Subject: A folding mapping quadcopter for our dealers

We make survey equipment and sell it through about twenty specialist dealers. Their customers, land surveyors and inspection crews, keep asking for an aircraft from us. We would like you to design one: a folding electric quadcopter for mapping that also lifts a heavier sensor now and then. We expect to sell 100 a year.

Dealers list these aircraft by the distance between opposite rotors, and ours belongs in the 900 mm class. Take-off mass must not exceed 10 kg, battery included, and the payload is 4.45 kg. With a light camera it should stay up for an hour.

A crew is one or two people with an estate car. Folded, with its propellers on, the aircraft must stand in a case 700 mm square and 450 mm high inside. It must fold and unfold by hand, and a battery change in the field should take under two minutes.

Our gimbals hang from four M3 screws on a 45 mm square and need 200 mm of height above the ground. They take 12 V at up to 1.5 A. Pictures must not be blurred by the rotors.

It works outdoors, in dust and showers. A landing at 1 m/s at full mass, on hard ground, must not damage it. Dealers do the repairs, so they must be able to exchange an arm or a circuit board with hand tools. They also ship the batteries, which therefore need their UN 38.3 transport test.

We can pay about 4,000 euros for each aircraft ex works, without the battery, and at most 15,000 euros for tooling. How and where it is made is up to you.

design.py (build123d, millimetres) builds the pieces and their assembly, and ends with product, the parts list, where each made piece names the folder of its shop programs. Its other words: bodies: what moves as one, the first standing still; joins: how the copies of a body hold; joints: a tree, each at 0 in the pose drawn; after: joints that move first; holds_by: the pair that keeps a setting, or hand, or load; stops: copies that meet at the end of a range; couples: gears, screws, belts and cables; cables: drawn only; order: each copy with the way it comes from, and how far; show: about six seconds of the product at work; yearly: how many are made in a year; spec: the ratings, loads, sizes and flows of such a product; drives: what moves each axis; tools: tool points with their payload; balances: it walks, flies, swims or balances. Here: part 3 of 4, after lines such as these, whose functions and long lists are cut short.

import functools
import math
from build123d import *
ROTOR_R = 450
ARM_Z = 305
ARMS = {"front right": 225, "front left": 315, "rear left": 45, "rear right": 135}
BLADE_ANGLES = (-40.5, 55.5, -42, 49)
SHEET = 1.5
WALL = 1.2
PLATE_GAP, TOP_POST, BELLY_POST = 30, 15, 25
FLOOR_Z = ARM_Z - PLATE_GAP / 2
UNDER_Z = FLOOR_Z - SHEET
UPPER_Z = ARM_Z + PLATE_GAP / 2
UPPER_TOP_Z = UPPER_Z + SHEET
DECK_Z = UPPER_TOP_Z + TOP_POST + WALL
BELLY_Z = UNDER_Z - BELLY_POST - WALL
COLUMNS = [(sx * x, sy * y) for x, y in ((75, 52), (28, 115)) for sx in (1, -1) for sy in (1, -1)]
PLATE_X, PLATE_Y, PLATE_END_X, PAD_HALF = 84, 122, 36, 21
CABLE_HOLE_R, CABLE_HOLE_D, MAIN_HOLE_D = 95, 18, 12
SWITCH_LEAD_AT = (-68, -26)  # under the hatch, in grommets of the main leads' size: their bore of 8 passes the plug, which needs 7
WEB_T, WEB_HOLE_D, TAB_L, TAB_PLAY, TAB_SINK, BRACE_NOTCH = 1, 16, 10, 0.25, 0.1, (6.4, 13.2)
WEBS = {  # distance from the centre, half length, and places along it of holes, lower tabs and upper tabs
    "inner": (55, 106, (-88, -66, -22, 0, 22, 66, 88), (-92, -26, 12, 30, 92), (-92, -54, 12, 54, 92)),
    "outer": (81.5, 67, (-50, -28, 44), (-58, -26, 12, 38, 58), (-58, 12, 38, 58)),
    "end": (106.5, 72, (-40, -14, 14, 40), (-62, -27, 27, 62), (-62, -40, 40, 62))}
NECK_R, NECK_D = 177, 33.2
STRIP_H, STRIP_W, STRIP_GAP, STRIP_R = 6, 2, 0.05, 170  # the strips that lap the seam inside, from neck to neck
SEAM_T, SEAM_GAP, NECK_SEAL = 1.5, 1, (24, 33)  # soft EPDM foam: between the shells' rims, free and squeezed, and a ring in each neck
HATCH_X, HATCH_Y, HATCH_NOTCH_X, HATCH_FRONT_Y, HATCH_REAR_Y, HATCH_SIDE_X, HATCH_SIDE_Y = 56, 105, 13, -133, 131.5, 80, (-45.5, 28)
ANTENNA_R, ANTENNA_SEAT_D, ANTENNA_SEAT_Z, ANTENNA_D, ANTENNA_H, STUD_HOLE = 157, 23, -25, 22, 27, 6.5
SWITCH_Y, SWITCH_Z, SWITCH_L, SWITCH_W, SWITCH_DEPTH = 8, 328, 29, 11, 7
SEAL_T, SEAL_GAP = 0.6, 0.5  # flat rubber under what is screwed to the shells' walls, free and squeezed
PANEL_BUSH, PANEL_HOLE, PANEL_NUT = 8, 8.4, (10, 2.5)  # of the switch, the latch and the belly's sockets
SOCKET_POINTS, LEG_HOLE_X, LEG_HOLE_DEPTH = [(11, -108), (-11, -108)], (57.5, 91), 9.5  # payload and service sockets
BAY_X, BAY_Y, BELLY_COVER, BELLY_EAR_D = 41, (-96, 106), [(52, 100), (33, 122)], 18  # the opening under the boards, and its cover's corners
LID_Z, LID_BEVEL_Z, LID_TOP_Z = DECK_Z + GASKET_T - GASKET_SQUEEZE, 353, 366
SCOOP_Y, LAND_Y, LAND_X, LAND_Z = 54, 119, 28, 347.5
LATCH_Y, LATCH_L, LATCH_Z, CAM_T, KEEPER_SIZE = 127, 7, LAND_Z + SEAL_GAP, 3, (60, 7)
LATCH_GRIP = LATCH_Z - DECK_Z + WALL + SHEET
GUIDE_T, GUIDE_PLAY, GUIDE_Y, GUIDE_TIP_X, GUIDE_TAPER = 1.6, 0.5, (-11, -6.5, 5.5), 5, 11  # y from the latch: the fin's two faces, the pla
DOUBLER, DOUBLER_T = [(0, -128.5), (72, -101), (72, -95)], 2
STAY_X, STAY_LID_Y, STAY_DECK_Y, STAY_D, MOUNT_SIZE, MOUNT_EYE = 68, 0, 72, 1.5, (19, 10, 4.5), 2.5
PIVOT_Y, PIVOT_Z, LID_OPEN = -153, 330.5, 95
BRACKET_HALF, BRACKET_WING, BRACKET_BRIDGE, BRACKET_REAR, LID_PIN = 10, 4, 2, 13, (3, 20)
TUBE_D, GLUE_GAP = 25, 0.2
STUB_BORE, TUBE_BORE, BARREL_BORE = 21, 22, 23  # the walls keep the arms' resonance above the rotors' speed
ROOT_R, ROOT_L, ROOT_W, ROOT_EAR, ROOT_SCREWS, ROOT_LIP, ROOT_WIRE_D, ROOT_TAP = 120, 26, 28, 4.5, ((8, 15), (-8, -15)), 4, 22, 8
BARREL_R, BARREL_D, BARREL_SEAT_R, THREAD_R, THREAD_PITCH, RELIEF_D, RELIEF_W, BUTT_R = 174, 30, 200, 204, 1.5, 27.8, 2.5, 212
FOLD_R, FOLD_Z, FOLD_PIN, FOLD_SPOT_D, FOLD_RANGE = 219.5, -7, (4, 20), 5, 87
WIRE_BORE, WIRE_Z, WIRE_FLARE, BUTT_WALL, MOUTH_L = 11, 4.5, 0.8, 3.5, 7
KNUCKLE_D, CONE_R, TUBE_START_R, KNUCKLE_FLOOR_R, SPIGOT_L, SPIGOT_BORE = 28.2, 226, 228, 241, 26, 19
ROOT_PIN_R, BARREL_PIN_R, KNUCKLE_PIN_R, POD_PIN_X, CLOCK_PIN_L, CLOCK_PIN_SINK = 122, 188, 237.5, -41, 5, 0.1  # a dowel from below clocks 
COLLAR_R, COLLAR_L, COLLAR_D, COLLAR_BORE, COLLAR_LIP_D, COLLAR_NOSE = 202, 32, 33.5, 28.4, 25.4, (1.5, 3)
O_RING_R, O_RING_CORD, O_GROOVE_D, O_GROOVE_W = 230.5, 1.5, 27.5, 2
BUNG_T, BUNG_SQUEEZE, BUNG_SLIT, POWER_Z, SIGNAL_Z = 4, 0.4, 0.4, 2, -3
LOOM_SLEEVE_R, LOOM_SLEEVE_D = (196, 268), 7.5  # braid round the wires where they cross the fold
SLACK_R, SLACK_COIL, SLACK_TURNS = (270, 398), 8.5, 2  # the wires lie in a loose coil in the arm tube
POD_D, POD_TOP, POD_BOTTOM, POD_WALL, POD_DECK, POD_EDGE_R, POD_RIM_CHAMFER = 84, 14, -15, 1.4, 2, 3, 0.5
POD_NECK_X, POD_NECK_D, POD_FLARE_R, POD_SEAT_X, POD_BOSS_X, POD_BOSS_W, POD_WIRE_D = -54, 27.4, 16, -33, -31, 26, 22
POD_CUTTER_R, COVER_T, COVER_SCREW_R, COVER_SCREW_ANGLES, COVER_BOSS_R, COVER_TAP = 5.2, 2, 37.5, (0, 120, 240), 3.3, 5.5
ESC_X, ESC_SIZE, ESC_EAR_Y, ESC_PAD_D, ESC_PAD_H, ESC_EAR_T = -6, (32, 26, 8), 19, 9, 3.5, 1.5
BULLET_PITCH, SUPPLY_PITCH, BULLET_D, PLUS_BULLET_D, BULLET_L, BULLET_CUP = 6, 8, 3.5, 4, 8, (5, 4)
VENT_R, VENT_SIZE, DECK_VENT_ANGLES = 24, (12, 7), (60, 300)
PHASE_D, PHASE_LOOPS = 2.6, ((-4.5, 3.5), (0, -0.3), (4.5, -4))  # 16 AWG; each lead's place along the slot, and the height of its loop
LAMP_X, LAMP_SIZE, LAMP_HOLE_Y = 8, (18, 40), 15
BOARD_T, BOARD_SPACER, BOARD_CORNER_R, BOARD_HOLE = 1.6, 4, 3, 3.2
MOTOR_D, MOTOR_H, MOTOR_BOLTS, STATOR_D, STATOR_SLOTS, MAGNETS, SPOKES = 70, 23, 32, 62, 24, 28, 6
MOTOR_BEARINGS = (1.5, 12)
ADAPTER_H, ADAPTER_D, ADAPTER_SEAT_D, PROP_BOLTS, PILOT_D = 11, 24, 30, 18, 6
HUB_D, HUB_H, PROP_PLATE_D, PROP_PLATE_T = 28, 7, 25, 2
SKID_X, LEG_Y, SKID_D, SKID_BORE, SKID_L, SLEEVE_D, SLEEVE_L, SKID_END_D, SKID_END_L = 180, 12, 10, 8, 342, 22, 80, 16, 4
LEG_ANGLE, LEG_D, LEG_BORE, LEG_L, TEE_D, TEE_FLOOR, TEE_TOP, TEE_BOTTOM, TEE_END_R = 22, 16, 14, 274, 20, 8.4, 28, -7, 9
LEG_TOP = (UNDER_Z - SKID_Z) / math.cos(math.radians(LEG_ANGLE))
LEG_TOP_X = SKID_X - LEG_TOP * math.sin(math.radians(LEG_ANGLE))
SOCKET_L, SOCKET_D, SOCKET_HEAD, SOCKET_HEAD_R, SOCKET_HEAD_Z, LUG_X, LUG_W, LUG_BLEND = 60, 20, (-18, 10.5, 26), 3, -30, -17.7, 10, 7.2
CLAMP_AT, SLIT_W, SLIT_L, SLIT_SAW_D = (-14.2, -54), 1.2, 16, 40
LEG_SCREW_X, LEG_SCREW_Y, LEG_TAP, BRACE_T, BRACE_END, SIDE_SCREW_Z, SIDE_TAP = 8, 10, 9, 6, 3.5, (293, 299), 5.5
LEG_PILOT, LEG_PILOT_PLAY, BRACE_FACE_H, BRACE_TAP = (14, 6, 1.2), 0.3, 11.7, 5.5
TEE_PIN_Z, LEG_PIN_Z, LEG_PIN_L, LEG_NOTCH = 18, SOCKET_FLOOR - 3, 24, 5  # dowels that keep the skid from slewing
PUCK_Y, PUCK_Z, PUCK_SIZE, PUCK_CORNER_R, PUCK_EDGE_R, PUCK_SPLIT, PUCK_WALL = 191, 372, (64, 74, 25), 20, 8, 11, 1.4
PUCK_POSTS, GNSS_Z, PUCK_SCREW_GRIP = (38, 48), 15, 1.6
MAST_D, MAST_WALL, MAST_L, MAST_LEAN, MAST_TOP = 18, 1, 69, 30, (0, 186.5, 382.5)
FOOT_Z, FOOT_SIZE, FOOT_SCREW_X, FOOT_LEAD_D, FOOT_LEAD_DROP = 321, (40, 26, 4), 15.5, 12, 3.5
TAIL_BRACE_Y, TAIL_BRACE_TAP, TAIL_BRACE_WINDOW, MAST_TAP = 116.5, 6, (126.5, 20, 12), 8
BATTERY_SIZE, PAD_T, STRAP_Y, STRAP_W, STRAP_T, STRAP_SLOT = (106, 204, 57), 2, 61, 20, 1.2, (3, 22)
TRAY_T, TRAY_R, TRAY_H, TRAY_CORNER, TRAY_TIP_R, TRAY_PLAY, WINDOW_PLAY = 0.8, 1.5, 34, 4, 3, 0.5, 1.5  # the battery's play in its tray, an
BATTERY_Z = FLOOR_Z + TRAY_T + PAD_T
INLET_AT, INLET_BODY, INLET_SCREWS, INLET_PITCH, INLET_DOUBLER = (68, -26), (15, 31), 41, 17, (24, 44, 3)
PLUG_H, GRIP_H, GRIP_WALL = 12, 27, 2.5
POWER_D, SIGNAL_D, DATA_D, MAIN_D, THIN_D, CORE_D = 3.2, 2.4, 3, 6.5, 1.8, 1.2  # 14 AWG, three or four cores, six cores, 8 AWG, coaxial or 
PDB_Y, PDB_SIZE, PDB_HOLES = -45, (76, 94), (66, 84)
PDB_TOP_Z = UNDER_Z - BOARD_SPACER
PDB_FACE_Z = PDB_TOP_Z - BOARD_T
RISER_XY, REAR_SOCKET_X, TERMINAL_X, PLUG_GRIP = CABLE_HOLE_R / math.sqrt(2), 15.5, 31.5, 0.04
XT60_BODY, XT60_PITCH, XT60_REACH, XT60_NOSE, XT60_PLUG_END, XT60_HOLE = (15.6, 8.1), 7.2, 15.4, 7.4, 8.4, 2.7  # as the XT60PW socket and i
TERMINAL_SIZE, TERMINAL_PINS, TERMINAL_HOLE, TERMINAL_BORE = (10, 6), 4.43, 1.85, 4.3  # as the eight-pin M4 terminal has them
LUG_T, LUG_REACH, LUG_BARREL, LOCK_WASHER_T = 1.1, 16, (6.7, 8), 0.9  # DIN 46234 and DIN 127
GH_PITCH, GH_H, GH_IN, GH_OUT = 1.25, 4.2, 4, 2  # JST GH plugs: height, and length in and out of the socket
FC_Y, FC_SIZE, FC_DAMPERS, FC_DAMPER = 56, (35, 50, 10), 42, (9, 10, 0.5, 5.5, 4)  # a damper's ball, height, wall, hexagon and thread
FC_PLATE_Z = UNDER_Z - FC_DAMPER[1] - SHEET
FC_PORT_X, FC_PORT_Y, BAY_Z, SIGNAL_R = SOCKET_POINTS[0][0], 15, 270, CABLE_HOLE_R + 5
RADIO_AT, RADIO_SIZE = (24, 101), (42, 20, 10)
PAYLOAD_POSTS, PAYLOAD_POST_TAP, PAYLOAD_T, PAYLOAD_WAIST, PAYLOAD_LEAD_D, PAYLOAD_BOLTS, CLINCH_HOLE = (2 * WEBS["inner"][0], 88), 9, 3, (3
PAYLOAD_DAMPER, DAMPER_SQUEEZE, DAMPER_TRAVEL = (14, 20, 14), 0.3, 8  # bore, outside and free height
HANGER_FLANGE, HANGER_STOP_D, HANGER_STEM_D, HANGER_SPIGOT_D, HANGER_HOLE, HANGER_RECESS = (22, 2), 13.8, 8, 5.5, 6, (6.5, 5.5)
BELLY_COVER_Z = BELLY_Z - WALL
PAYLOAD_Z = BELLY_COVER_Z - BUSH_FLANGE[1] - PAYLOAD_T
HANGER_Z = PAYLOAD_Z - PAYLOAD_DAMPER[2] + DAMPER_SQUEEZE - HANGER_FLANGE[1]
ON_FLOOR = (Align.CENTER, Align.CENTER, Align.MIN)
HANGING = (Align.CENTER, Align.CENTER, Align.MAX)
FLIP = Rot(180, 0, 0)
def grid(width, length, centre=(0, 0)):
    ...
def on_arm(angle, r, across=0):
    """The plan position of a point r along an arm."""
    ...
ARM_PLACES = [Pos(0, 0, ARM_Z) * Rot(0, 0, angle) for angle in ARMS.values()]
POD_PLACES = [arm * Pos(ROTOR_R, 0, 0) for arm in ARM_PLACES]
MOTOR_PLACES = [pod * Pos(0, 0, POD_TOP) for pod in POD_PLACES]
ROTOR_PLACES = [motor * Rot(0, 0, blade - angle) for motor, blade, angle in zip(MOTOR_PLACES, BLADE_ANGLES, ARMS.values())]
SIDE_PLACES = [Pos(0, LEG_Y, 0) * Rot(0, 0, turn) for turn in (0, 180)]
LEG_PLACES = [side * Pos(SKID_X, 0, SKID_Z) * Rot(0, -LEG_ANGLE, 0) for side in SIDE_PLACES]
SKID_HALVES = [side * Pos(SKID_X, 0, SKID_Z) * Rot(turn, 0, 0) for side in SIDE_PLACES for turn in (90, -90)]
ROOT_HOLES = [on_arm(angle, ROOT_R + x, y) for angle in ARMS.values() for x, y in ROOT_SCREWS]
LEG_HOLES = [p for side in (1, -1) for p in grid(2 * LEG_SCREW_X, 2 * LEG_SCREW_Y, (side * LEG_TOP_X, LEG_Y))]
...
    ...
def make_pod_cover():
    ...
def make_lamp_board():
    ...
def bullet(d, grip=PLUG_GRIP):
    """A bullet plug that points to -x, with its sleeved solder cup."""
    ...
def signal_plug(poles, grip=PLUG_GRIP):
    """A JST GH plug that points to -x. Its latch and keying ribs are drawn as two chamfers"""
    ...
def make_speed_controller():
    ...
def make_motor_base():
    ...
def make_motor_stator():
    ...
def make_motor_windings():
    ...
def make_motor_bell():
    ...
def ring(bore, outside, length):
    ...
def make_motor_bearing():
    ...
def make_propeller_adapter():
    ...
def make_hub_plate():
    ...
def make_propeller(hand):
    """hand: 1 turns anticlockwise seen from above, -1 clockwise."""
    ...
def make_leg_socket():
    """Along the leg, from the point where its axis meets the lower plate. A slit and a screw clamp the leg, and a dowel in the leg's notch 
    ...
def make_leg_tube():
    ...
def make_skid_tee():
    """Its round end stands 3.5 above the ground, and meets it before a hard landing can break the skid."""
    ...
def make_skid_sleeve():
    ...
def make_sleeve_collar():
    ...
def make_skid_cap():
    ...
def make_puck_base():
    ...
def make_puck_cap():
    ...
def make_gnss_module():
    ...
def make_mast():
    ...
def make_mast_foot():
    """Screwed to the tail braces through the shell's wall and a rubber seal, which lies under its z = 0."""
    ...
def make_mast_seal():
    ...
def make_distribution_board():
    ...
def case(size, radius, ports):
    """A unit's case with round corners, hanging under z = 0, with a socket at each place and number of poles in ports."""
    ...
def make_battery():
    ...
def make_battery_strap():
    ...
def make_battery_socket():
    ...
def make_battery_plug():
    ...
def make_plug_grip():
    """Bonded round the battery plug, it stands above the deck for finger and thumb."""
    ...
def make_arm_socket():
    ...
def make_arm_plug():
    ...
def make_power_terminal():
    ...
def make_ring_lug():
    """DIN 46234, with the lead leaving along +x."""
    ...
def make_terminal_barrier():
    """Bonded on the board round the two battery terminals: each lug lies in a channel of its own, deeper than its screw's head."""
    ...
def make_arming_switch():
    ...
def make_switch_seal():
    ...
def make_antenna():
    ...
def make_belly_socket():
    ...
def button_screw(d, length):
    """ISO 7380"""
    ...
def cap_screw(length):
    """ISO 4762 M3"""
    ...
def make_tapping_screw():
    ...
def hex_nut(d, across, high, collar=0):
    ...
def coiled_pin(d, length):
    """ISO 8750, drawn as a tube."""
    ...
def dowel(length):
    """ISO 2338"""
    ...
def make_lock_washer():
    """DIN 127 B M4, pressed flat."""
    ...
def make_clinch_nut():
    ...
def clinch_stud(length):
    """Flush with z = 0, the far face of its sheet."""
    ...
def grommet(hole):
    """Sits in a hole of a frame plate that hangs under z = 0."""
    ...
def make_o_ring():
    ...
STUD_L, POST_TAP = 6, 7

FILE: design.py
def standoff(length, stud, tap=POST_TAP):
    """Hexagon standoff M3 standing on z = 0, tapped at the top, and with a stud or a tapped hole below."""
    with BuildPart() as post:
        with BuildSketch():
            RegularPolygon(2.75, 6, major_radius=False)
        extrude(amount=length)
        with Locations((0, 0, length)):
            Cylinder(1.5, tap, align=HANGING, mode=Mode.SUBTRACT)
        if stud:
            Cylinder(1.5, STUD_L, align=HANGING)
        else:
            Cylinder(1.5, tap, align=ON_FLOOR, mode=Mode.SUBTRACT)
    return post.part


def damper(d, high, wall, across, tap):
    """A hollow silicone ball standing on z = 0, bonded to a hexagon insert M3 at each end."""
    with BuildPart() as ball:
        with Locations((0, 0, high / 2)):
            Sphere(d / 2)
            Sphere(d / 2 - wall, mode=Mode.SUBTRACT)
        with BuildSketch(Plane.XY, Plane.XY.offset(high - tap)):
            RegularPolygon(across / 2, 6, major_radius=False, rotation=30)
        extrude(amount=tap)
        Cylinder(1.5, high, align=ON_FLOOR, mode=Mode.SUBTRACT)
    return ball.part


STUB_R = ROOT_R - ROOT_L / 2 + ROOT_LIP
STUB_L, ARM_TUBE_L = BARREL_SEAT_R - STUB_R, ROTOR_R + POD_SEAT_X - TUBE_START_R
STUB_PINS, TUBE_PINS = {ROOT_PIN_R: PLATE_GAP / 2, BARREL_PIN_R: BARREL_D / 2}, {KNUCKLE_PIN_R: TUBE_D / 2, ROTOR_R + POD_PIN_X: -POD_BOTTOM}  # each with the depth of the face that it ends in
ALONG_ARM = Rot(0, 90, 0)
PIVOT = Pos(0, PIVOT_Y, PIVOT_Z)
PROP_Z = MOTOR_H + ADAPTER_H
PROP_TOP_Z = PROP_Z + HUB_H + PROP_PLATE_T
ESC_Z = POD_TOP - POD_DECK - ESC_PAD_H
LAMP_Z = POD_BOTTOM + COVER_T + BOARD_SPACER + BOARD_T
SLEEVE_START = SKID_L / 2 - SLEEVE_L
ESC_PLACES = [pod * Pos(ESC_X, 0, ESC_Z) for pod in POD_PLACES]
LUG_PLACES = [place * Pos(0, 0, TERMINAL_SIZE[1]) for place in TERMINAL_PLACES]
LID_SCREW_PLACES = [Pos(x, y, z) for holes, z in ((DECK_HOLES, DECK_Z), (LID_HOLES, LID_TOP_Z)) for x, y in holes]
SIGNAL_PLUGS = {poles: [FC_PLACE * port for port, n in FC_PORTS.values() if n == poles] for poles in (4, 6)}
SIGNAL_PLUGS[4] += [radio * port for radio, port in zip(RADIO_PLACES, RADIO_PORTS)]
ACROSS = Rot(90, 0, 0)
WEB_UPRIGHT = Pos(0, WEB_T / 2, FLOOR_Z) * ACROSS

if __name__ == "__main__":
    root_socket, barrel, knuckle, collar, o_ring = make_root_socket(), make_fold_barrel(), make_fold_knuckle(), make_lock_collar(), make_o_ring()
    stub_tube, arm_tube, fold_pin = clocked_tube(STUB_BORE, STUB_R, BARREL_SEAT_R, STUB_PINS), clocked_tube(TUBE_BORE, TUBE_START_R, ROTOR_R + POD_SEAT_X, TUBE_PINS), coiled_pin(*FOLD_PIN)
    pod, pod_cover, lamp_board, speed_controller = make_motor_pod(), make_pod_cover(), make_lamp_board(), make_speed_controller()
    motor_base, stator, windings, bell, bearing = make_motor_base(), make_motor_stator(), make_motor_windings(), make_motor_bell(), make_motor_bearing()
    adapter, prop_plate, anticlockwise, clockwise = make_propeller_adapter(), make_hub_plate(), make_propeller(1), make_propeller(-1)
    leg_socket, brace, tee, sleeve, sleeve_collar, skid_cap = make_leg_socket(), make_leg_brace(), make_skid_tee(), make_skid_sleeve(), make_sleeve_collar(), make_skid_cap()
    leg_tube, skid_tube = make_leg_tube(), ring(SKID_BORE, SKID_D, SKID_L)
    frame_spacer, top_post, belly_post, payload_post = standoff(PLATE_GAP, False), standoff(TOP_POST, True), standoff(BELLY_POST, True), standoff(BELLY_POST, False, PAYLOAD_POST_TAP)
    fc_damper, payload_damper, board_spacer = damper(*FC_DAMPER), ring(*PAYLOAD_DAMPER), ring(3.2, 6, BOARD_SPACER)
    arm_socket, arm_plug, terminal, strap, antenna = make_arm_socket(), make_arm_plug(), make_power_terminal(), make_battery_strap(), make_antenna()
    arm_grommet, main_grommet, sealing_washer, lid_washer = grommet(CABLE_HOLE_D), grommet(MAIN_HOLE_D), ring(2.5, 5, SEAL_T), ring(3, 6, SEAL_T)
    plus_bullet, bullet_plug, small_plug, wide_plug, lug, lock_washer = bullet(PLUS_BULLET_D), bullet(BULLET_D), signal_plug(4), signal_plug(6), make_ring_lug(), make_lock_washer()
    flank_strip, flank_gasket, neck_seal, belly_socket, clinch_nut = make_flank_strip(), make_flank_gasket(), make_neck_seal(), make_belly_socket(), make_clinch_nut()
    lock_nut, panel_nut, bush_nut, tapping_screw = hex_nut(3, 5.5, 2.4, 1.6), hex_nut(6, 10, 3), hex_nut(PANEL_BUSH, *PANEL_NUT), make_tapping_screw()
    tail_brace, stay_mount, bung, anchor, liner = make_tail_brace(), make_stay_mount(), make_loom_bung(), make_loom_anchor(), make_loom_liner()

    inner_web, outer_web, end_web, hanger, damper_bush = make_inner_web(), make_outer_web(), make_end_web(), make_payload_hanger(), make_damper_bush()
    board_stud, damper_stud, post_stud = clinch_stud(12), clinch_stud(6), clinch_stud(8)
    m3x5, m3x6, m3x12, m4x8 = button_screw(3, 5), button_screw(3, 6), button_screw(3, 12), button_screw(4, 8)

    assembly = Compound(children=[
        Pos(0, 0, UNDER_Z) * make_lower_plate(),  # Lower plate-1
        Pos(0, 0, UPPER_Z) * make_upper_plate(),  # Upper plate-1
        *[place * WEB_UPRIGHT * inner_web for place in WEB_PLACES["inner"]],  # Inner web
        *[place * WEB_UPRIGHT * outer_web for place in WEB_PLACES["outer"]],  # Outer web
        *[place * WEB_UPRIGHT * end_web for place in WEB_PLACES["end"]],  # End web
        *[Pos(*on_arm(angle, CABLE_HOLE_R), FLOOR_Z) * arm_grommet for angle in ARMS.values()],  # Arm lead grommet
        *[Pos(*SWITCH_LEAD_AT, z) * main_grommet for z in (FLOOR_Z, UPPER_TOP_Z)],  # Switch lead grommet
        *[Pos(x, y, FLOOR_Z) * main_grommet for x, y in MAIN_HOLES],  # Main lead grommet
        Pos(0, 0, 0) * make_upper_shell(),  # Upper shell-1
        Pos(0, 0, 0) * make_lower_shell(),  # Lower shell-1
        *[Pos(0, 0, ARM_Z) * turn * Pos(0, 0, -STRIP_H / 2) * flank_strip for turn in (Rot(0, 0, 0), Rot(0, 180, 0))],  # Flank strip
        Pos(0, 0, ARM_Z - STRIP_H / 2) * make_nose_strip(),  # Nose strip-1
        Pos(0, 0, ARM_Z - STRIP_H / 2) * make_tail_strip(),  # Tail strip-1
        *[Pos(0, 0, ARM_Z + SEAM_T / 2) * turn * Pos(0, 0, -SEAM_T / 2) * flank_gasket for turn in (Rot(0, 0, 0), Rot(0, 180, 0))],  # Flank gasket
        Pos(0, 0, ARM_Z) * make_nose_gasket(),  # Nose gasket-1
        Pos(0, 0, ARM_Z) * make_tail_gasket(),  # Tail gasket-1
        *[arm * Pos(STRIP_R, 0, 0) * ALONG_ARM * neck_seal for arm in ARM_PLACES],  # Neck seal
        *[Pos(x, y, FLOOR_Z) * frame_spacer for x, y in COLUMNS],  # Frame spacer
        *[Pos(x, y, UPPER_TOP_Z) * top_post for x, y in COLUMNS],  # Deck post
        *[Pos(x, y, UNDER_Z) * FLIP * belly_post for x, y in COLUMNS],  # Belly post
        *[Pos(x, y, DECK_Z) * m3x6 for x, y in COLUMNS],  # Deck screw, nylon patch
        Pos(0, 0, BELLY_COVER_Z) * make_belly_cover(),  # Belly cover-1
        *[Pos(x, y, BELLY_Z if k < 4 else BELLY_COVER_Z) * FLIP * m3x6 for k, (x, y) in enumerate(COLUMNS)],  # Belly screw, nylon patch
        Pos(0, 0, 0) * make_lid(),  # Lid-1
        Pos(0, 0, DECK_Z) * make_lid_gasket(),  # Lid gasket-1
        Pos(0, 0, LID_TOP_Z - WALL - DOUBLER_T) * make_lid_doubler(),  # Lid doubler-1
        *[place * stay_mount for pair in STAY_PLACES for place in pair],  # Stay mount
        Pos(0, HATCH_REAR_Y + KEEPER_SIZE[1] / 2, LATCH_Z - LATCH_GRIP) * make_latch_keeper(),  # Latch keeper-1
        PIVOT * make_hinge_bracket(),  # Hinge bracket-1
        *[Pos(x, y, UPPER_Z) * FLIP * m3x6 for x, y in RAIL_HOLES],  # Rail screw, thread lock
        PIVOT * make_gooseneck(),  # Gooseneck-1
        PIVOT * ALONG_ARM * coiled_pin(*LID_PIN),  # Lid pin-1
        *[place * lid_washer for place in LID_SCREW_PLACES],  # Hinge washer
        *[place * ON_SEAL * m3x6 for place in LID_SCREW_PLACES[:2]],  # Bracket screw, nylon patch
        *[place * ON_SEAL * button_screw(3, 8) for place in LID_SCREW_PLACES[2:]],  # Lid screw, nylon patch
        Pos(0, LATCH_Y, LAND_Z) * ring(PANEL_BUSH, 11, SEAL_T),  # Latch seal-1
        Pos(0, LATCH_Y, LATCH_Z) * make_latch_housing(),  # Latch housing-1
        Pos(0, LATCH_Y, LATCH_Z) * make_latch_stud(),  # Latch stud-1
        Pos(0, LATCH_Y, LAND_Z - WALL) * make_lid_guide(),  # Lid guide-1
        Pos(0, LATCH_Y, LAND_Z - WALL - GUIDE_T) * FLIP * bush_nut,  # Latch nut-1
        Pos(0, LATCH_Y, LATCH_Z - LATCH_GRIP) * make_latch_cam(),  # Latch cam-1
        *[arm * Pos(ROOT_R, 0, 0) * root_socket for arm in ARM_PLACES],  # Root socket
        *[Pos(x, y, UPPER_TOP_Z) * m4x8 for x, y in ROOT_HOLES],  # Upper root screw, thread lock
        *[Pos(x, y, UNDER_Z) * FLIP * m4x8 for x, y in ROOT_HOLES],  # Lower root screw, thread lock
        *[arm * Pos(STUB_R, 0, 0) * ALONG_ARM * stub_tube for arm in ARM_PLACES],  # Stub tube
        *[arm * Pos(r, 0, CLOCK_PIN_SINK - deep) * dowel(CLOCK_PIN_L) for arm in ARM_PLACES for r, deep in STUB_PINS.items()],  # Stub dowel
        *[arm * Pos(STUB_R - BUNG_T, 0, 0) * ALONG_ARM * bung for arm in ARM_PLACES],  # Loom bung
        *[arm * barrel for arm in ARM_PLACES],  # Fold barrel
        *[arm * knuckle for arm in ARM_PLACES],  # Fold knuckle
        *[arm * Pos(BUTT_R - BUTT_WALL, 0, WIRE_Z) * ALONG_ARM * anchor for arm in ARM_PLACES],  # Loom anchor
        *[arm * liner for arm in ARM_PLACES],  # Loom liner
        *[arm * Pos(FOLD_R, 0, FOLD_Z) * ACROSS * fold_pin for arm in ARM_PLACES],  # Fold pin
        *[arm * collar for arm in ARM_PLACES],  # Lock collar
        *[arm * Pos(O_RING_R, 0, 0) * ALONG_ARM * o_ring for arm in ARM_PLACES],  # Collar O-ring
        *[arm * Pos(TUBE_START_R, 0, 0) * ALONG_ARM * arm_tube for arm in ARM_PLACES],  # Arm tube
        *[place * pod for place in POD_PLACES],  # Motor pod
        *[arm * Pos(r, 0, CLOCK_PIN_SINK - deep) * dowel(CLOCK_PIN_L) for arm in ARM_PLACES for r, deep in TUBE_PINS.items()],  # Arm dowel
        *[place * speed_controller for place in ESC_PLACES],  # Speed controller
        *[place * ESC_PORTS[0] * plus_bullet for place in ESC_PLACES],  # Plus plug
        *[place * ESC_PORTS[1] * small_plug for place in ESC_PLACES],  # Throttle plug
        *[place * port * bullet_plug for place in ESC_PLACES for port in ESC_PORTS[2:]],  # Bullet plug
        *[place * Pos(x, y, ESC_Z - ESC_EAR_T) * FLIP * m3x6 for place in POD_PLACES for x, y in ESC_HOLES],  # Controller screw, thread lock
        *[place * Pos(0, 0, POD_BOTTOM) * pod_cover for place in POD_PLACES],  # Pod cover
        *[place * Pos(x, y, POD_BOTTOM) * FLIP * m3x6 for place in POD_PLACES for x, y in COVER_HOLES],  # Cover screw, nylon patch
        *[place * Pos(LAMP_X, 0, LAMP_Z) * FLIP * lamp_board for place in POD_PLACES],  # Lamp board
        *[place * Pos(x, y, POD_BOTTOM + COVER_T) * board_spacer for place in POD_PLACES for x, y in LAMP_HOLES],  # Lamp spacer
        *[place * Pos(x, y, POD_BOTTOM) * FLIP * button_screw(3, 14) for place in POD_PLACES for x, y in LAMP_HOLES],  # Lamp screw
        *[place * Pos(x, y, LAMP_Z) * lock_nut for place in POD_PLACES for x, y in LAMP_HOLES],  # Lamp nut
        *[place * motor_base for place in MOTOR_PLACES],  # Motor base
        *[place * stator for place in MOTOR_PLACES],  # Motor stator
        *[place * windings for place in MOTOR_PLACES],  # Motor windings
        *[place * Pos(0, 0, z) * bearing for place in MOTOR_PLACES for z in MOTOR_BEARINGS],  # Motor bearing
        *[place * Pos(x, y, -POD_DECK) * FLIP * m3x6 for place in MOTOR_PLACES for x, y in MOTOR_HOLES],  # Motor screw, thread lock
        *[place * bell for place in ROTOR_PLACES],  # Motor bell
        *[place * Pos(0, 0, MOTOR_H) * adapter for place in ROTOR_PLACES],  # Propeller adapter
        *[place * Pos(0, 0, PROP_Z) * anticlockwise for place in ROTOR_PLACES[0::2]],  # Propeller CCW
        *[place * Pos(0, 0, PROP_Z) * clockwise for place in ROTOR_PLACES[1::2]],  # Propeller CW
        *[place * Pos(0, 0, PROP_Z + HUB_H) * prop_plate for place in ROTOR_PLACES],  # Hub plate
        *[place * Pos(0, 0, PROP_TOP_Z) * cap_screw(8) for place in ROTOR_PLACES],  # Hub centre screw, thread lock
        *[place * Pos(x, y, PROP_TOP_Z) * button_screw(3, 25) for place in ROTOR_PLACES for x, y in PROP_HOLES],  # Hub screw, nylon patch
        *[leg * Pos(0, 0, LEG_TOP) * leg_socket for leg in LEG_PLACES],  # Leg socket
        *[leg * Pos(0, LEG_PIN_L / 2, LEG_TOP + LEG_PIN_Z) * ACROSS * dowel(LEG_PIN_L) for leg in LEG_PLACES],  # Leg dowel
        *[side * Pos(LEG_TOP_X, y, FLOOR_Z) * brace for side in SIDE_PLACES for y in (LEG_SCREW_Y, -LEG_SCREW_Y)],  # Leg brace
        *[Pos(x, y, UPPER_TOP_Z) * m3x6 for x, y in BRACE_HOLES],  # Leg brace screw, thread lock
        *[Pos(x, y, UPPER_TOP_Z) * cap_screw(40) for x, y in LEG_HOLES],  # Leg screw, thread lock
        *[place * sealing_washer for place in SIDE_SCREW_PLACES],  # Flank washer
        *[place * ON_SEAL * button_screw(2.5, 6) for place in SIDE_SCREW_PLACES],  # Flank screw, nylon patch
        *[leg * Pos(CLAMP_AT[0], LUG_W / 2, LEG_TOP + CLAMP_AT[1]) * Rot(-90, 0, 0) * cap_screw(10) for leg in LEG_PLACES],  # Clamp screw, nylon patch
        *[leg * Pos(0, 0, TEE_FLOOR) * leg_tube for leg in LEG_PLACES],  # Leg tube
        *[leg * tee for leg in LEG_PLACES],  # Skid tee
        *[leg * Pos(0, TEE_D / 2, TEE_PIN_Z) * ACROSS * dowel(TEE_D) for leg in LEG_PLACES],  # Tee dowel
        *[half * Pos(0, 0, -SKID_L / 2) * skid_tube for half in SKID_HALVES[0::2]],  # Skid tube
        *[half * Pos(0, 0, SLEEVE_START - SKID_END_L) * sleeve_collar for half in SKID_HALVES],  # Sleeve collar
        *[half * Pos(0, 0, SLEEVE_START) * sleeve for half in SKID_HALVES],  # Skid sleeve
        *[half * Pos(0, 0, SKID_L / 2) * skid_cap for half in SKID_HALVES],  # Skid cap
        FOOT_PLACE * make_mast_seal(),  # Mast seal-1
        FOOT_PLACE * ON_SEAL * make_mast_foot(),  # Mast foot-1
        *[FOOT_PLACE * ON_SEAL * Pos(x, y, FOOT_SIZE[2]) * m3x12 for x, y in FOOT_HOLES],  # Mast screw, nylon patch
        *[Pos(x, 0, FLOOR_Z) * tail_brace for x, _ in TAIL_HOLES],  # Tail brace
        *[place * Pos(x, 0, 0) * m3x6 for place in (Pos(0, TAIL_BRACE_Y, UNDER_Z) * FLIP, Pos(0, TAIL_BRACE_Y, UPPER_TOP_Z)) for x, _ in TAIL_HOLES],  # Brace screw, thread lock
        MAST_PLACE * make_mast(),  # Mast-1
        PUCK_PLACE * make_puck_base(),  # Puck base-1
        PUCK_PLACE * make_puck_cap(),  # Puck cap-1
        PUCK_PLACE * Pos(0, 0, GNSS_Z) * make_gnss_module(),  # GNSS module-1
        *[PUCK_PLACE * Pos(x, y, GNSS_Z - PUCK_SCREW_GRIP) * FLIP * tapping_screw for x, y in grid(*PUCK_POSTS)],  # Puck screw
        Pos(0, 0, FLOOR_Z) * make_battery_tray(),  # Battery tray-1
        Pos(0, 0, FLOOR_Z + TRAY_T) * make_battery_pad(),  # Battery pad-1
        Pos(0, 0, BATTERY_Z) * make_battery(),  # Battery-1
        *[Pos(0, y, UNDER_Z) * strap for y in (STRAP_Y, -STRAP_Y)],  # Battery strap
        Pos(*INLET_AT, UPPER_TOP_Z) * make_battery_socket(),  # Battery socket-1
        Pos(*INLET_AT, UPPER_TOP_Z + 6) * make_battery_plug(),  # Battery plug-1
        Pos(*INLET_AT, UPPER_TOP_Z + 6) * make_plug_grip(),  # Plug grip-1
        *[Pos(x, y, UPPER_TOP_Z + 2.5) * button_screw(3, 8) for x, y in INLET_HOLES],  # Socket screw, nylon patch
        Pos(*INLET_AT, UPPER_Z - INLET_DOUBLER[2]) * make_socket_doubler(),  # Socket doubler-1
        PDB_PLACE * make_distribution_board(),  # Distribution board-1
        *[Pos(x, y, PDB_TOP_Z) * board_spacer for x, y in PDB_POINTS],  # Board spacer
        *[Pos(x, y, FLOOR_Z) * FLIP * board_stud for x, y in PDB_POINTS],  # Board stud
        *[Pos(x, y, PDB_FACE_Z) * FLIP * lock_nut for x, y in PDB_POINTS],  # Board nut
        *[place * terminal for place in TERMINAL_PLACES],  # Power terminal
        Pos(TERMINAL_X, INLET_AT[1], PDB_FACE_Z) * FLIP * make_terminal_barrier(),  # Terminal barrier-1
        *[place * lug for place in LUG_PLACES],  # Ring lug
        *[place * Pos(0, 0, LUG_T) * lock_washer for place in LUG_PLACES],  # Terminal washer
        *[place * Pos(0, 0, LUG_T + LOCK_WASHER_T) * m4x8 for place in LUG_PLACES],  # Terminal screw
        *[place * arm_socket for place in XT60_PLACES],  # Arm socket
        *[place * arm_plug for place in XT60_PLACES],  # Arm plug
        *[Pos(x, y, FC_PLATE_Z + SHEET) * fc_damper for x, y in FC_POINTS],  # Controller damper
        *[Pos(x, y, FLOOR_Z) * FLIP * damper_stud for x, y in FC_POINTS],  # Damper stud, thread lock
        *[Pos(x, y, FC_PLATE_Z) * FLIP * m3x5 for x, y in FC_POINTS],  # Lower damper screw, thread lock
        Pos(0, FC_Y, FC_PLATE_Z) * make_controller_plate(),  # Controller plate-1
        FC_PLACE * case(FC_SIZE, 2, FC_PORTS.values()),  # Flight controller-1
        RADIO_PLACES[0] * case(RADIO_SIZE, 2, [(RADIO_PORTS[0], 4)]),  # Data radio-1
        RADIO_PLACES[1] * case(RADIO_SIZE, 4, [(RADIO_PORTS[1], 4)]),  # Control receiver-1
        *[place * small_plug for place in SIGNAL_PLUGS[4]],  # Small plug
        *[place * wide_plug for place in SIGNAL_PLUGS[6]],  # Wide plug
        *[Pos(x, y, ARM_Z + ANTENNA_SEAT_Z) * antenna for x, y in ANTENNA_POINTS],  # Antenna
        *[Pos(x, y, ARM_Z + ANTENNA_SEAT_Z + WALL) * panel_nut for x, y in ANTENNA_POINTS],  # Panel nut
        Pos(*SOCKET_POINTS[0], BELLY_Z) * belly_socket,  # Payload socket-1
        Pos(*SOCKET_POINTS[1], BELLY_Z) * belly_socket,  # Service socket-1
        *[Pos(x, y, BELLY_Z + WALL) * bush_nut for x, y in SOCKET_POINTS],  # Belly nut
        SWITCH_PLACE * make_switch_seal(),  # Switch seal-1
        SWITCH_PLACE * ON_SEAL * make_arming_switch(),  # Arming switch-1
        SWITCH_PLACE * Pos(0, 0, -WALL) * FLIP * bush_nut,  # Switch nut-1
        *[Pos(x, y, BELLY_Z + WALL) * payload_post for x, y in PAYLOAD_POINTS],  # Payload post
        *[Pos(x, y, FLOOR_Z) * FLIP * post_stud for x, y in PAYLOAD_POINTS],  # Post stud, thread lock
        *[Pos(x, y, HANGER_Z) * hanger for x, y in PAYLOAD_POINTS],  # Payload hanger
        *[Pos(x, y, HANGER_Z + HANGER_RECESS[1]) * FLIP * button_screw(3, 25) for x, y in PAYLOAD_POINTS],  # Mount screw, nylon patch
        *[Pos(x, y, HANGER_Z + HANGER_FLANGE[1]) * payload_damper for x, y in PAYLOAD_POINTS],  # Payload damper
        Pos(0, 0, PAYLOAD_Z) * make_payload_plate(),  # Payload plate-1
        *[Pos(x, y, PAYLOAD_Z + PAYLOAD_T) * damper_bush for x, y in PAYLOAD_POINTS],  # Damper bush
        *[Pos(x, y, PAYLOAD_Z + PAYLOAD_T) * clinch_nut for x, y in CAMERA_POINTS],  # Camera nut
    ])


# ---------------------------------------------------------------- the product's data

def copies(name, count, first=1):
    return [f"{name}-{k}" for k in range(first, first + count)]


def of(k, name, each=1):
    """The copies of a piece that belong to arm or leg k."""
    return copies(name, each, each * k + 1)


def at(place, x=0, y=0, z=0):
    return (place * Pos(x, y, z)).position


def way(place, x=0, y=0, z=0):
    return at(place, x, y, z) - place.position


def made(folder, material, finish, **more):
    return {"folder": folder, "material": material, "finish": finish, **more}


def unit(name, material, finish, grams, **more):
    return {"bought": name, "material": material, "finish": finish, "grams": grams, **more}


def thread(male, d, pitch, start, end):
    return {"male": male, "d": d, "pitch": pitch, "from": start, "to": end}


def m3_ends(length, tap, stud, sunk=0):
    """sunk: how deep the upper end is countersunk."""
    return [thread(False, 3, 0.5, [0, 0, length - sunk], [0, 0, length - tap]), thread(stud, 3, 0.5, [0, 0, 0], [0, 0, -STUD_L if stud else tap])]


def carbon_tube(d, bore, length, work=""):
    return unit(f"roll-wrapped carbon fibre tube {d} x {bore}, {length} long{work}", "carbon fibre", "#35373b paint", round(math.pi / 4 * (d * d - bore * bore) * length * 0.00155, 1))


def lead(d, colour, corners, body="frame"):
    """A cable along straights between the corners, bent at a little over three diameters. Points beyond a fold ride on body, if that is an arm."""
    corners, through = [Vector(c) for c in corners], []
    ways = [(b - a).normalized() for a, b in zip(corners, corners[1:])]
    points = [(corners[0], ways[0])]
    for corner, before, after in zip(corners[1:], ways, ways[1:]):
        back = 3.1 * d * math.tan(math.radians(before.get_angle(after)) / 2)
        points += [(corner - before * back, before), (corner + after * back, after)] if back > 0.01 else [(corner, before)]
    for point, heading in [*points, (corners[-1], ways[-1])]:
        through.append([body if math.hypot(point.X, point.Y) > FOLD_R else "frame", [round(v, 2) for v in point], [round(v, 3) for v in heading]])
    return {"d": d, "finish": f"{colour} silicone", "through": through}


def arm_lead(d, colour, arm, body, inner, outer, aside=0):
    """A wire that follows the corners inner to the arm tube, and outer from it. Its coil between them, turned aside from its neighbours, pays out the 19 mm that folding takes."""
    first, last, coil = lead(d, colour, inner, body), lead(d, colour, outer, body), []
    start = (arm.inverse() * Pos(inner[-1])).position

    def point(t):
        r, swell = math.hypot(start.Y, start.Z), (1 - (2 * t - 1) ** 4) ** 2
        r += (SLACK_COIL - r) * swell
        angle = math.atan2(start.Z, start.Y) + math.radians(aside) * swell + 2 * math.pi * SLACK_TURNS * t * t * (3 - 2 * t)
        return at(arm, SLACK_R[0] + (SLACK_R[1] - SLACK_R[0]) * t, r * math.cos(angle), r * math.sin(angle))

    for t in (k / 14 for k in range(1, 14)):
        coil.append([body, [round(v, 2) for v in point(t)], [round(v, 3) for v in (point(t + 0.001) - point(t - 0.001)).normalized()]])
    return {**first, "through": first["through"] + coil + last["through"]}


def lid_stay(on_lid, on_deck):
    """A cord tied into two mounts. It comes taut as the lid opens fully, and lies in a loop while the lid is shut."""
    top, foot, side = at(on_lid, 0, -MOUNT_SIZE[1] / 2, MOUNT_EYE), at(on_deck, 0, -MOUNT_SIZE[1] / 2, MOUNT_EYE), math.copysign(12, on_lid.position.X)
    taut = (PIVOT.position + (top - PIVOT.position).rotate(Axis.X, LID_OPEN) - foot).length
    front = -3
    rear = front + (taut - (foot.Y - top.Y) - 18) / 2  # 18 go into the loop's two turns
    cord = lead(STAY_D, "black", [top, top + (0, 10, 0), (top.X, rear, 354), (top.X - side, rear, 351), (top.X - side, front, 345), (top.X, front, foot.Z), foot])
    for point in cord["through"][:3]:
        point[0] = "lid"
    return {**cord, "finish": "black fabric"}


PLUG_Z, LOW_Z = PDB_FACE_Z - XT60_BODY[1] / 2, BELLY_Z + 4
LOOM_R = (LOOM_SLEEVE_R[0], BUTT_R, CONE_R, SLACK_R[0])


def from_port(name, out=GH_OUT, across=0):
    """A point in line with one of the flight controller's plugs."""
    return at(FC_PLACE * FC_PORTS[name][0], out, across)

def arm_cables(k):
    """An arm's loom from the bay to the speed controller, with its sleeve at the fold; the three phases, and the lamp's lead."""
    name, arm, pod, esc = f"{list(ARMS)[k]} arm", ARM_PLACES[k], POD_PLACES[k], ESC_PLACES[k]
    out, cup = way(arm, 1), BULLET_CUP[1]
    sx, sy, cables = math.copysign(1, out.X), math.copysign(1, out.Y), []
    for pole, colour, port in ((-1, "red", ESC_PORTS[0]), (1, "black", ESC_PORTS[2])):
        step = -sx * sy * pole * XT60_PITCH / 2
        riser, start = Vector(sx * (RISER_XY + step), sy * (RISER_XY - step), PLUG_Z), at(XT60_PLACES[k], XT60_PLUG_END, -pole * XT60_PITCH / 2, XT60_BODY[1] / 2)
        x, y = start.X + sx * 20, start.Y + 12 - step / 2
        bay = [start] if sy < 0 else [start, (start.X, y, PLUG_Z), (x, y, PLUG_Z), (x, riser.Y, PLUG_Z)]
        bundle = pole * (POWER_D / 2 + 0.05), WIRE_Z + 0.7
        run = [at(arm, ROOT_R, pole * XT60_PITCH / math.sqrt(2), POWER_Z), *[at(arm, r, *bundle) for r in (NECK_R, *LOOM_R)]]
        end = [at(arm, SLACK_R[1], *bundle), at(arm, SLACK_R[1] + 6, *bundle), at(esc * port, cup + 4), at(esc * port, cup)]
        cables.append(arm_lead(POWER_D, colour, arm, name, [*bay, riser, (riser.X, riser.Y, ARM_Z + POWER_Z), *run], end, -70 * pole))
    start, riser, z = from_port(list(ARMS)[k]), at(arm, SIGNAL_R, 0, (LOW_Z if sy < 0 else BAY_Z) - ARM_Z), WIRE_Z - 1.7
    bay = [start, from_port(list(ARMS)[k], 5), *([(sx * BAY_X, start.Y, LOW_Z), (sx * BAY_X, riser.Y, LOW_Z)] if sy < 0 else [(sx * BAY_X, riser.Y, BAY_Z)])]
    run = [at(arm, r, 0, SIGNAL_Z) for r in (SIGNAL_R, ROOT_R)] + [at(arm, r, 0, z) for r in (NECK_R, *LOOM_R)]
    end = [at(arm, SLACK_R[1], 0, z), at(arm, SLACK_R[1] + 12, 0, z), at(esc * ESC_PORTS[1], GH_OUT + 3), at(esc * ESC_PORTS[1], GH_OUT)]
    cables.append(arm_lead(SIGNAL_D, "grey", arm, name, [*bay, riser, *run], end))
    cables.append({**lead(LOOM_SLEEVE_D, "black", [at(arm, r, 0, WIRE_Z) for r in (*LOOM_R[:3], LOOM_SLEEVE_R[1])], name), "finish": "black fabric"})
    rear, high, lamp = ESC_X + ESC_SIZE[0] / 2, ESC_Z - ESC_SIZE[2] / 2, LAMP_Z - BOARD_T - 1.5
    for y, (along, low) in zip((-BULLET_PITCH, 0, BULLET_PITCH), PHASE_LOOPS):  # 55 to 61 long, of which a speed controller under the pod needs 45; each loop hangs under its plug, and sheds rain
        root = at(Rot(0, 0, DECK_VENT_ANGLES[0]), VENT_R, along)
        turn = root.X + 6.3 * PHASE_D
        corners = [(rear + cup, y, high), (turn, y, high), (turn, root.Y, low), (root.X, root.Y, low), (root.X, root.Y, POD_TOP + 2.4)]
        cables.append(lead(PHASE_D, "black", [at(pod, *corner) for corner in corners], name))
    for y, colour in ((0.6, "red"), (-0.6, "black")):
        corners = [(rear, y - 10.5, 2), (30, y - 10.5, 2), (30, y, lamp), (LAMP_X + LAMP_SIZE[0] / 2 - 0.5, y, lamp)]
        cables.append(lead(1, colour, [at(pod, *corner) for corner in corners], name))
    return cables


def body_cables():
    cables, x, lid_z, top = [], INLET_AT[0], LID_TOP_Z - 5.5, BATTERY_Z + BATTERY_SIZE[2] + 4.5
    for y, colour, place in zip(INLET_POLES, ("black", "red"), LUG_PLACES):
        lug = at(place, LUG_REACH, 0, LUG_BARREL[0] / 2)
        cables.append(lead(MAIN_D, colour, [(4, y, top), (14, y, top), (36, y, lid_z), (x, y, lid_z), (x, y, UPPER_TOP_Z + 6 + PLUG_H)]))
        cables.append(lead(MAIN_D, colour, [(x, y, UPPER_TOP_Z - 12), (x, y, lug.Z), lug]))
    front, rear, plug_z, stud_z = PDB_Y - PDB_SIZE[1] / 2, PDB_Y + PDB_SIZE[1] / 2, PDB_FACE_Z - GH_H / 2, BELLY_Z + 7
    cables.append(lead(DATA_D, "grey", [(0, rear - 1, plug_z), (0, rear + 6, plug_z), from_port("power", 7), from_port("power")]))
    x, y = SOCKET_POINTS[0]
    cables.append(lead(SIGNAL_D, "red", [(x, front + 1, plug_z), (x, y, plug_z), (x, y, stud_z)]))
    for (x, y), port, d in zip(SOCKET_POINTS, ("payload", "service"), (DATA_D, SIGNAL_D)):
        cables.append(lead(d, "grey", [from_port(port), (x, y + 2, BAY_Z)]))
    drop, lean = FOOT_Z - FOOT_LEAD_DROP, math.tan(math.radians(MAST_LEAN))
    mast = [(0, MAST_TOP[1] + (z - MAST_TOP[2]) * lean, z) for z in (PUCK_Z + GNSS_Z, drop)]
    cables.append(lead(DATA_D, "black", [*mast, (0, PLATE_Y + 8, drop), (0, PLATE_Y + 8, BAY_Z), from_port("GNSS")]))
    start, (x, y) = at(SWITCH_PLACE, z=SEAL_GAP - SWITCH_DEPTH), SWITCH_LEAD_AT
    cables.append(lead(THIN_D, "grey", [start, (x, start.Y, start.Z), (x, y, start.Z), (x, y, BAY_Z), (-BAY_X - 5, y, BAY_Z), (-BAY_X - 5, FC_Y, BAY_Z), from_port("switch")]))
    for s, name, port, cores in ((1, "rear left", "data radio", ("red", "white", "yellow", "black")), (-1, "rear right", "receiver", ("red", "white", "black"))):
        y, z = RADIO_AT[1], UNDER_Z - RADIO_SIZE[2] / 2
        shoulder_way = [(*on_arm(ARMS[name], r), ARM_Z + ANTENNA_SEAT_Z + 5.5) for r in (ANTENNA_R - 17, ANTENNA_R - 3)]
        cables.append(lead(THIN_D, "black", [(s * (RADIO_AT[0] + RADIO_SIZE[0] / 2), y, z), (s * PLATE_X, y, z), *shoulder_way]))
        for pin, colour in enumerate(cores):
            end = from_port(port, across=(pin - 1.5) * GH_PITCH)
            cables.append(lead(CORE_D, colour, [(end.X, y, UNDER_Z - RADIO_SIZE[2] - GH_OUT), (end.X, y, BAY_Z), end]))
    return cables


UP, DOWN = [0, 0, 1], [0, 0, -1]
LOWER_GROMMETS = [*copies("Arm lead grommet", 4), *copies("Main lead grommet", 2), "Switch lead grommet-1"]
CLINCH_STUDS = [*copies("Board stud", 4), *copies("Damper stud, thread lock", 4), *copies("Post stud, thread lock", 4)]
SEAM_STRIPS, SEAM_GASKETS = [[f"Nose {kind}-1", f"Tail {kind}-1", *copies(f"Flank {kind}", 2)] for kind in ("strip", "gasket")]


def put(names, source=None, travel=40):
    step = {"put": [names] if isinstance(names, str) else names}
    return step if source is None else {**step, "from": list(source), "travel": travel}


def group(name, steps, source, travel):
    return [{"group": name, "steps": steps}, put("@" + name, source, travel)]


def root_steps(k):
    """An arm's root is bonded aside. Its loom is drawn up from the bay and out through it, small plugs first, until the anchor seats; the frame is still open above."""
    out = way(ARM_PLACES[k], 1)
    root = [put(of(k, "Root socket")), put(of(k, "Stub tube"), out), put(of(k, "Neck seal"), out), put(of(k, "Fold barrel"), out), put(of(k, "Stub dowel", 2), DOWN, 10)]
    anchor = [list(-out * (BUTT_WALL + 1)), [0, 0, -WIRE_Z], list(-out * (BUTT_R - STUB_R))]
    return [*group(f"{list(ARMS)[k]} root", root, UP, 40), put(of(k, "Lower root screw, thread lock", 2), DOWN), {"put": of(k, "Loom anchor"), "path": anchor}, put(of(k, "Loom bung"), -out, 10)]


def frame_steps():
    board = [put("Distribution board-1"), put(copies("Power terminal", 2), DOWN), put(copies("Arm socket", 4), DOWN), put("Terminal barrier-1", DOWN)]
    hinge = [put("Hinge bracket-1"), {"put": ["Gooseneck-1"], "path": [[0, 20, 0], [0, 0, 40]]}, put("Lid pin-1", [1, 0, 0], 25)]
    upper = [put("Upper plate-1"), put("Switch lead grommet-2", UP, 10), put("Socket doubler-1", DOWN), put("Battery socket-1", UP), put(copies("Socket screw, nylon patch", 2), UP), put(copies("Outer web", 2), DOWN),
             put(copies("Leg brace", 4), DOWN), put(copies("Leg brace screw, thread lock", 4), UP), *group("lid hinge", hinge, UP, 30), put(copies("Rail screw, thread lock", 2), DOWN)]
    return [put("Lower plate-1"), put(CLINCH_STUDS, UP, 15), put(LOWER_GROMMETS, UP, 10), *[step for k in range(4) for step in root_steps(k)], put(copies("Frame spacer", 8), UP), put(copies("Belly post", 8), DOWN),
            put(copies("Payload post", 4), DOWN), put(copies("Tail brace", 2), UP), put(copies("Brace screw, thread lock", 2), DOWN), put(copies("End web", 2), UP), put(copies("Inner web", 2), UP),
            *group("upper plate", upper, UP, 60), put(copies("Upper root screw, thread lock", 8), UP), put(copies("Brace screw, thread lock", 2, 3), UP), put(copies("Deck post", 8), UP),
            put("Battery tray-1", UP), put("Battery pad-1", UP), {"put": copies("Battery strap", 2), "in_place": "threaded"},
            put(copies("Board spacer", 4), DOWN), *group("board", board, DOWN, 40), put(copies("Board nut", 4), DOWN),
            put(copies("Controller damper", 4), DOWN), put("Controller plate-1", DOWN), put(copies("Lower damper screw, thread lock", 4), DOWN),
            put("Flight controller-1", DOWN), put(["Data radio-1", "Control receiver-1"], DOWN),
            put(copies("Ring lug", 2), DOWN), put(copies("Terminal washer", 2), DOWN), put(copies("Terminal screw", 2), DOWN)]


def arm_steps(k):
    """Knuckle, tube, collar and pod go over the loom, which hangs out of the barrel; it is coiled before the tube covers it. The speed controller is plugged in under the pod, and then screwed into it."""
    name, out = list(ARMS)[k], way(ARM_PLACES[k], 1)
    motor = [*of(k, "Motor base"), *of(k, "Motor stator"), *of(k, "Motor windings"), *of(k, "Motor bearing", 2), *of(k, "Motor bell")]
    cover = [put(of(k, "Pod cover")), put(of(k, "Lamp screw", 2), DOWN), put(of(k, "Lamp spacer", 2), UP), put(of(k, "Lamp board"), UP), put(of(k, "Lamp nut", 2), UP)]
    minus, *phases = of(k, "Bullet plug", 4)
    pod = [put(of(k, "Motor pod")), put(motor, UP), put(of(k, "Motor screw, thread lock", 4), DOWN)]
    controller = [put(of(k, "Speed controller")), put([*of(k, "Plus plug"), *of(k, "Throttle plug"), minus], -out, 15), put(phases, out, 15)]
    return [*group(f"{name} knuckle", [put(of(k, "Fold knuckle")), put(of(k, "Loom liner"), -out)], out, 20), put(of(k, "Fold pin"), way(ARM_PLACES[k], y=1), 25),
            put(of(k, "Arm tube"), out), *group(f"{name} collar", [put(of(k, "Lock collar")), put(of(k, "Collar O-ring"), out, 15)], out, 230), *group(f"{name} pod", pod, out, 40), put(of(k, "Arm dowel", 2), DOWN, 10),
            *group(f"{name} controller", controller, DOWN, 40), put(of(k, "Controller screw, thread lock", 2), DOWN), put(of(k, "Arm plug"), way(XT60_PLACES[k], 1), 10),
            *group(f"{name} lamp", cover, DOWN, 30), put(of(k, "Cover screw, nylon patch", 3), DOWN)]


def sealed(screw, washer, out):
    return group(f"{screw} with washer", [put(screw), put(washer, -Vector(out), 10)], out, 20)


def shell_steps():
    lower = [put("Lower shell-1"), put([*copies("Antenna", 2), "Payload socket-1", "Service socket-1"], DOWN), put([*copies("Panel nut", 2), *copies("Belly nut", 2)], UP), put(["Nose strip-1", "Tail strip-1"], UP, 10)]
    puck = [put("Puck base-1"), put("GNSS module-1", UP), put("Puck cap-1", UP), put(copies("Puck screw", 4), DOWN)]
    tail, mast, flank_way = [way(place, z=1) for place in (FOOT_PLACE, MAST_PLACE, SWITCH_PLACE)]
    upper = [put("Upper shell-1"), put("Switch seal-1", flank_way, 20), put("Arming switch-1", flank_way, 20), put("Switch nut-1", -flank_way, 15), put("Latch keeper-1", DOWN), put(["Stay mount-2", "Stay mount-4"], UP)]
    flanks = [step for n, place in enumerate(SIDE_SCREW_PLACES, 1) for step in sealed(f"Flank screw, nylon patch-{n}", f"Flank washer-{n}", way(place, z=1))]
    return [*group("lower shell", lower, DOWN, 80), put(copies("Belly screw, nylon patch", 4), DOWN), *flanks, put(copies("Flank strip", 2), UP), put(SEAM_GASKETS, UP),
            *group("upper shell", upper, UP, 70), put(copies("Deck screw, nylon patch", 8), UP), *[step for n in (1, 2) for step in sealed(f"Bracket screw, nylon patch-{n}", f"Hinge washer-{n}", UP)], put("Lid gasket-1", UP),
            put("Mast seal-1", tail), put("Mast foot-1", tail), put(copies("Mast screw, nylon patch", 2), tail), put("Mast-1", mast), *group("puck", puck, mast, 30)]


def leg_steps(k):
    """The socket goes in from outside, and its screws through the hatch."""
    leg, steps = LEG_PLACES[k], [put(of(k, "Skid tee")), put(of(k, "Skid tube"), [0, 1, 0], 200)]
    for n in (2 * k, 2 * k + 1):
        steps += [put(of(n, piece), way(SKID_HALVES[n], z=1), 100) for piece in ("Sleeve collar", "Skid sleeve", "Skid cap")]
    steps += [put(of(k, "Leg tube"), way(leg, z=1)), put(of(k, "Tee dowel"), [0, 1, 0], 25)]
    return [{"group": f"socket {k + 1}", "steps": [put(of(k, "Leg socket")), put(of(k, "Leg dowel"), [0, 1, 0], 30)]},
            {"put": [f"@socket {k + 1}"], "path": [[0, 0, -LEG_PILOT[2] - 0.1], list(way(leg, z=-50))]}, put(of(k, "Leg screw, thread lock", 4), UP, 50),
            *group(f"leg {k + 1}", steps, way(leg, z=-1), 70), put(of(k, "Clamp screw, nylon patch"), way(leg, y=1), 20)]


def belly_steps():
    """The bay stays open until every lead is plugged in."""
    plugs = [put(f"{name}-{n}", way(place, 1), 6) for name, poles in (("Small plug", 4), ("Wide plug", 6)) for n, place in enumerate(SIGNAL_PLUGS[poles], 1)]
    mount = [put("Payload plate-1"), put(copies("Camera nut", 4), UP, 10), put(copies("Damper bush", 4), UP, 10), put(copies("Payload damper", 4), DOWN, 10), put(copies("Payload hanger", 4), DOWN, 30)]
    return [*plugs, put("Belly cover-1", DOWN, 15), put(copies("Belly screw, nylon patch", 4, 5), DOWN), *group("payload mount", mount, DOWN, 20), put(copies("Mount screw, nylon patch", 4), DOWN)]


def final_steps():
    """The propellers go on while the aircraft has no battery. The pack comes last, with its output switched off, as it is shipped."""
    lid = [put("Lid-1"), put("Lid doubler-1", DOWN), put("Latch seal-1", UP), put(["Latch housing-1", "Latch stud-1"], UP, 30), put("Lid guide-1", DOWN, 20), put("Latch nut-1", DOWN, 20), put("Latch cam-1", DOWN, 10),
           put(["Stay mount-1", "Stay mount-3"], DOWN)]
    plug = [put("Battery plug-1"), put("Plug grip-1", UP)]
    return [put(copies("Propeller adapter", 4), UP), put(PROPELLERS, UP), put(copies("Hub plate", 4), UP), put(copies("Hub screw, nylon patch", 16), UP), put(copies("Hub centre screw, thread lock", 4), UP),
            put("Battery-1", UP, 80), *group("battery plug", plug, UP, 40),
            {"group": "lid", "steps": lid}, {"put": ["@lid"], "path": [[0, -7.5, 0], [0, 0, 50]]}, *[step for n in (1, 2) for step in sealed(f"Lid screw, nylon patch-{n}", f"Hinge washer-{n + 2}", UP)]]


PROPELLERS = ["Propeller CCW-1", "Propeller CW-1", "Propeller CCW-2", "Propeller CW-2"]
ON_ARM = {"Fold knuckle": 1, "Loom liner": 1, "Fold pin": 1, "Arm tube": 1, "Motor pod": 1, "Speed controller": 1, "Controller screw, thread lock": 2, "Pod cover": 1, "Cover screw, nylon patch": 3, "Lamp board": 1,
          "Lamp spacer": 2, "Lamp screw": 2, "Lamp nut": 2, "Motor base": 1, "Motor stator": 1, "Motor windings": 1, "Motor bearing": 2, "Motor screw, thread lock": 4,
          "Arm dowel": 2, "Plus plug": 1, "Throttle plug": 1, "Bullet plug": 4}
ON_ROTOR = {"Motor bell": 1, "Propeller adapter": 1, "Hub plate": 1, "Hub centre screw, thread lock": 1, "Hub screw, nylon patch": 4}
BLACK, SHELL, PUCK, RED = "black anodised", "#2c2d30 paint", "#4b3c40 paint", "#b3283c anodised"
AL, STRONG_AL = "aluminium 6061-T6", "aluminium 7075-T6"
MOTOR = "brushless outrunner motor 6208, 130 KV, 44.4 V 750 W, sensorless, vented base, sealed bearings"
LATCH = "miniature quarter-turn latch with detent and stud seal, 8 mm hole, grip 13"
DRILLED = ", drilled by its supplier"
COLLAR_SLIDE = ROTOR_R + POD_NECK_X - COLLAR_R - COLLAR_L
COLLAR_TURN = 19 * 360  # 28.5 mm along the arm, where the hinge is free
STOWED = {f"{name} rotor": (angle - blade) % 180 - 90 for (name, angle), blade in zip(ARMS.items(), BLADE_ANGLES)}  # blades square to their arms: folded, their tips stay 14 apart
SPIN = {f"{name} rotor": 1 if k % 2 == 0 else -1 for k, name in enumerate(ARMS)}
EMPTY_GRAMS, BATTERY_GRAMS, TAKE_OFF_GRAMS = 2850, 2700, 10000

product = {
    "name": "Industrial quadcopter mapping drone, 900 mm wheelbase, folding arms",
    "yearly": 100,
    "pieces": {
        "Lower plate": made("lower_plate", STRONG_AL, BLACK),
        "Upper plate": made("upper_plate", STRONG_AL, BLACK),
        **{f"{name.title()} web": made(f"{name}_web", STRONG_AL, BLACK) for name in WEBS},
        "Socket doubler": made("socket_doubler", STRONG_AL, BLACK),
        "Upper shell": made("upper_shell", "ASA", SHELL),
        "Lower shell": made("lower_shell", "ASA", SHELL),
        "Lid": made("lid", "ASA", "#46484d paint"),
        "Belly cover": made("belly_cover", "ASA", "#2c2d30 plastic"),
        **{f"{side} strip": made(f"{side.lower()}_strip", "ASA", "#2c2d30 plastic") for side in ("Flank", "Nose", "Tail")},
        **{f"{side} gasket": made(f"{side.lower()}_gasket", "foam", "black foam") for side in ("Flank", "Nose", "Tail")},
        "Neck seal": made("neck_seal", "foam", "black foam"),
        "Lid guide": made("lid_guide", "ASA", "#2c2d30 plastic"),
        "Lid doubler": made("lid_doubler", STRONG_AL, BLACK),
        "Latch keeper": made("latch_keeper", STRONG_AL, BLACK),
        "Lid gasket": made("lid_gasket", "foam", "black foam"),
        "Hinge bracket": made("hinge_bracket", AL, BLACK),
        "Gooseneck": made("gooseneck", AL, BLACK),
        "Root socket": made("root_socket", AL, BLACK),
        "Fold barrel": made("fold_barrel", STRONG_AL, BLACK, threads=[thread(True, BARREL_D, THREAD_PITCH, [THREAD_R, 0, 0], [BUTT_R, 0, 0])]),
        "Fold knuckle": made("fold_knuckle", STRONG_AL, BLACK),
        "Lock collar": made("lock_collar", AL, BLACK, threads=[thread(False, BARREL_D, THREAD_PITCH, [COLLAR_R, 0, 0], [BUTT_R + 0.5, 0, 0])]),
        "Loom bung": made("loom_bung", "rubber EPDM", "black rubber"),
        "Loom liner": made("loom_liner", "ASA", "black plastic"),
        "Motor pod": made("motor_pod", AL, BLACK),
        "Pod cover": made("pod_cover", "PC", "clear"),
        "Lamp board": made("lamp_board", "FR4", "white plastic"),
        "Propeller adapter": made("propeller_adapter", AL, BLACK),
        "Hub plate": made("hub_plate", STRONG_AL, "dark grey anodised"),
        "Leg socket": made("leg_socket", AL, BLACK),
        "Leg brace": made("leg_brace", AL, BLACK),
        "Skid tee": made("skid_tee", AL, BLACK),
        "Skid sleeve": made("skid_sleeve", "foam", "black foam"),
        "Sleeve collar": made("sleeve_collar", AL, RED),
        "Skid cap": made("skid_cap", AL, RED),
        "Tail brace": made("tail_brace", AL, BLACK),
        "Mast foot": made("mast_foot", "ASA", SHELL),
        "Mast seal": made("mast_seal", "rubber EPDM", "black rubber"),
        "Mast": made("mast", AL, "#4b3c40 anodised"),
        "Puck base": made("puck_base", "ASA", PUCK),
        "Puck cap": made("puck_cap", "ASA", PUCK),
        "Battery tray": made("battery_tray", "PC", "black plastic"),
        "Battery pad": made("battery_pad", "foam", "black foam"),
        "Plug grip": made("plug_grip", "ASA", "red plastic"),
        "Distribution board": made("distribution_board", "FR4", "green plastic"),
        "Controller plate": made("controller_plate", STRONG_AL, BLACK),
        "Terminal barrier": made("terminal_barrier", "ASA", "black plastic"),
        "Payload hanger": made("payload_hanger", AL, BLACK),
        "Payload plate": made("payload_plate", STRONG_AL, BLACK),
        "Stub tube": carbon_tube(TUBE_D, STUB_BORE, round(STUB_L), DRILLED),
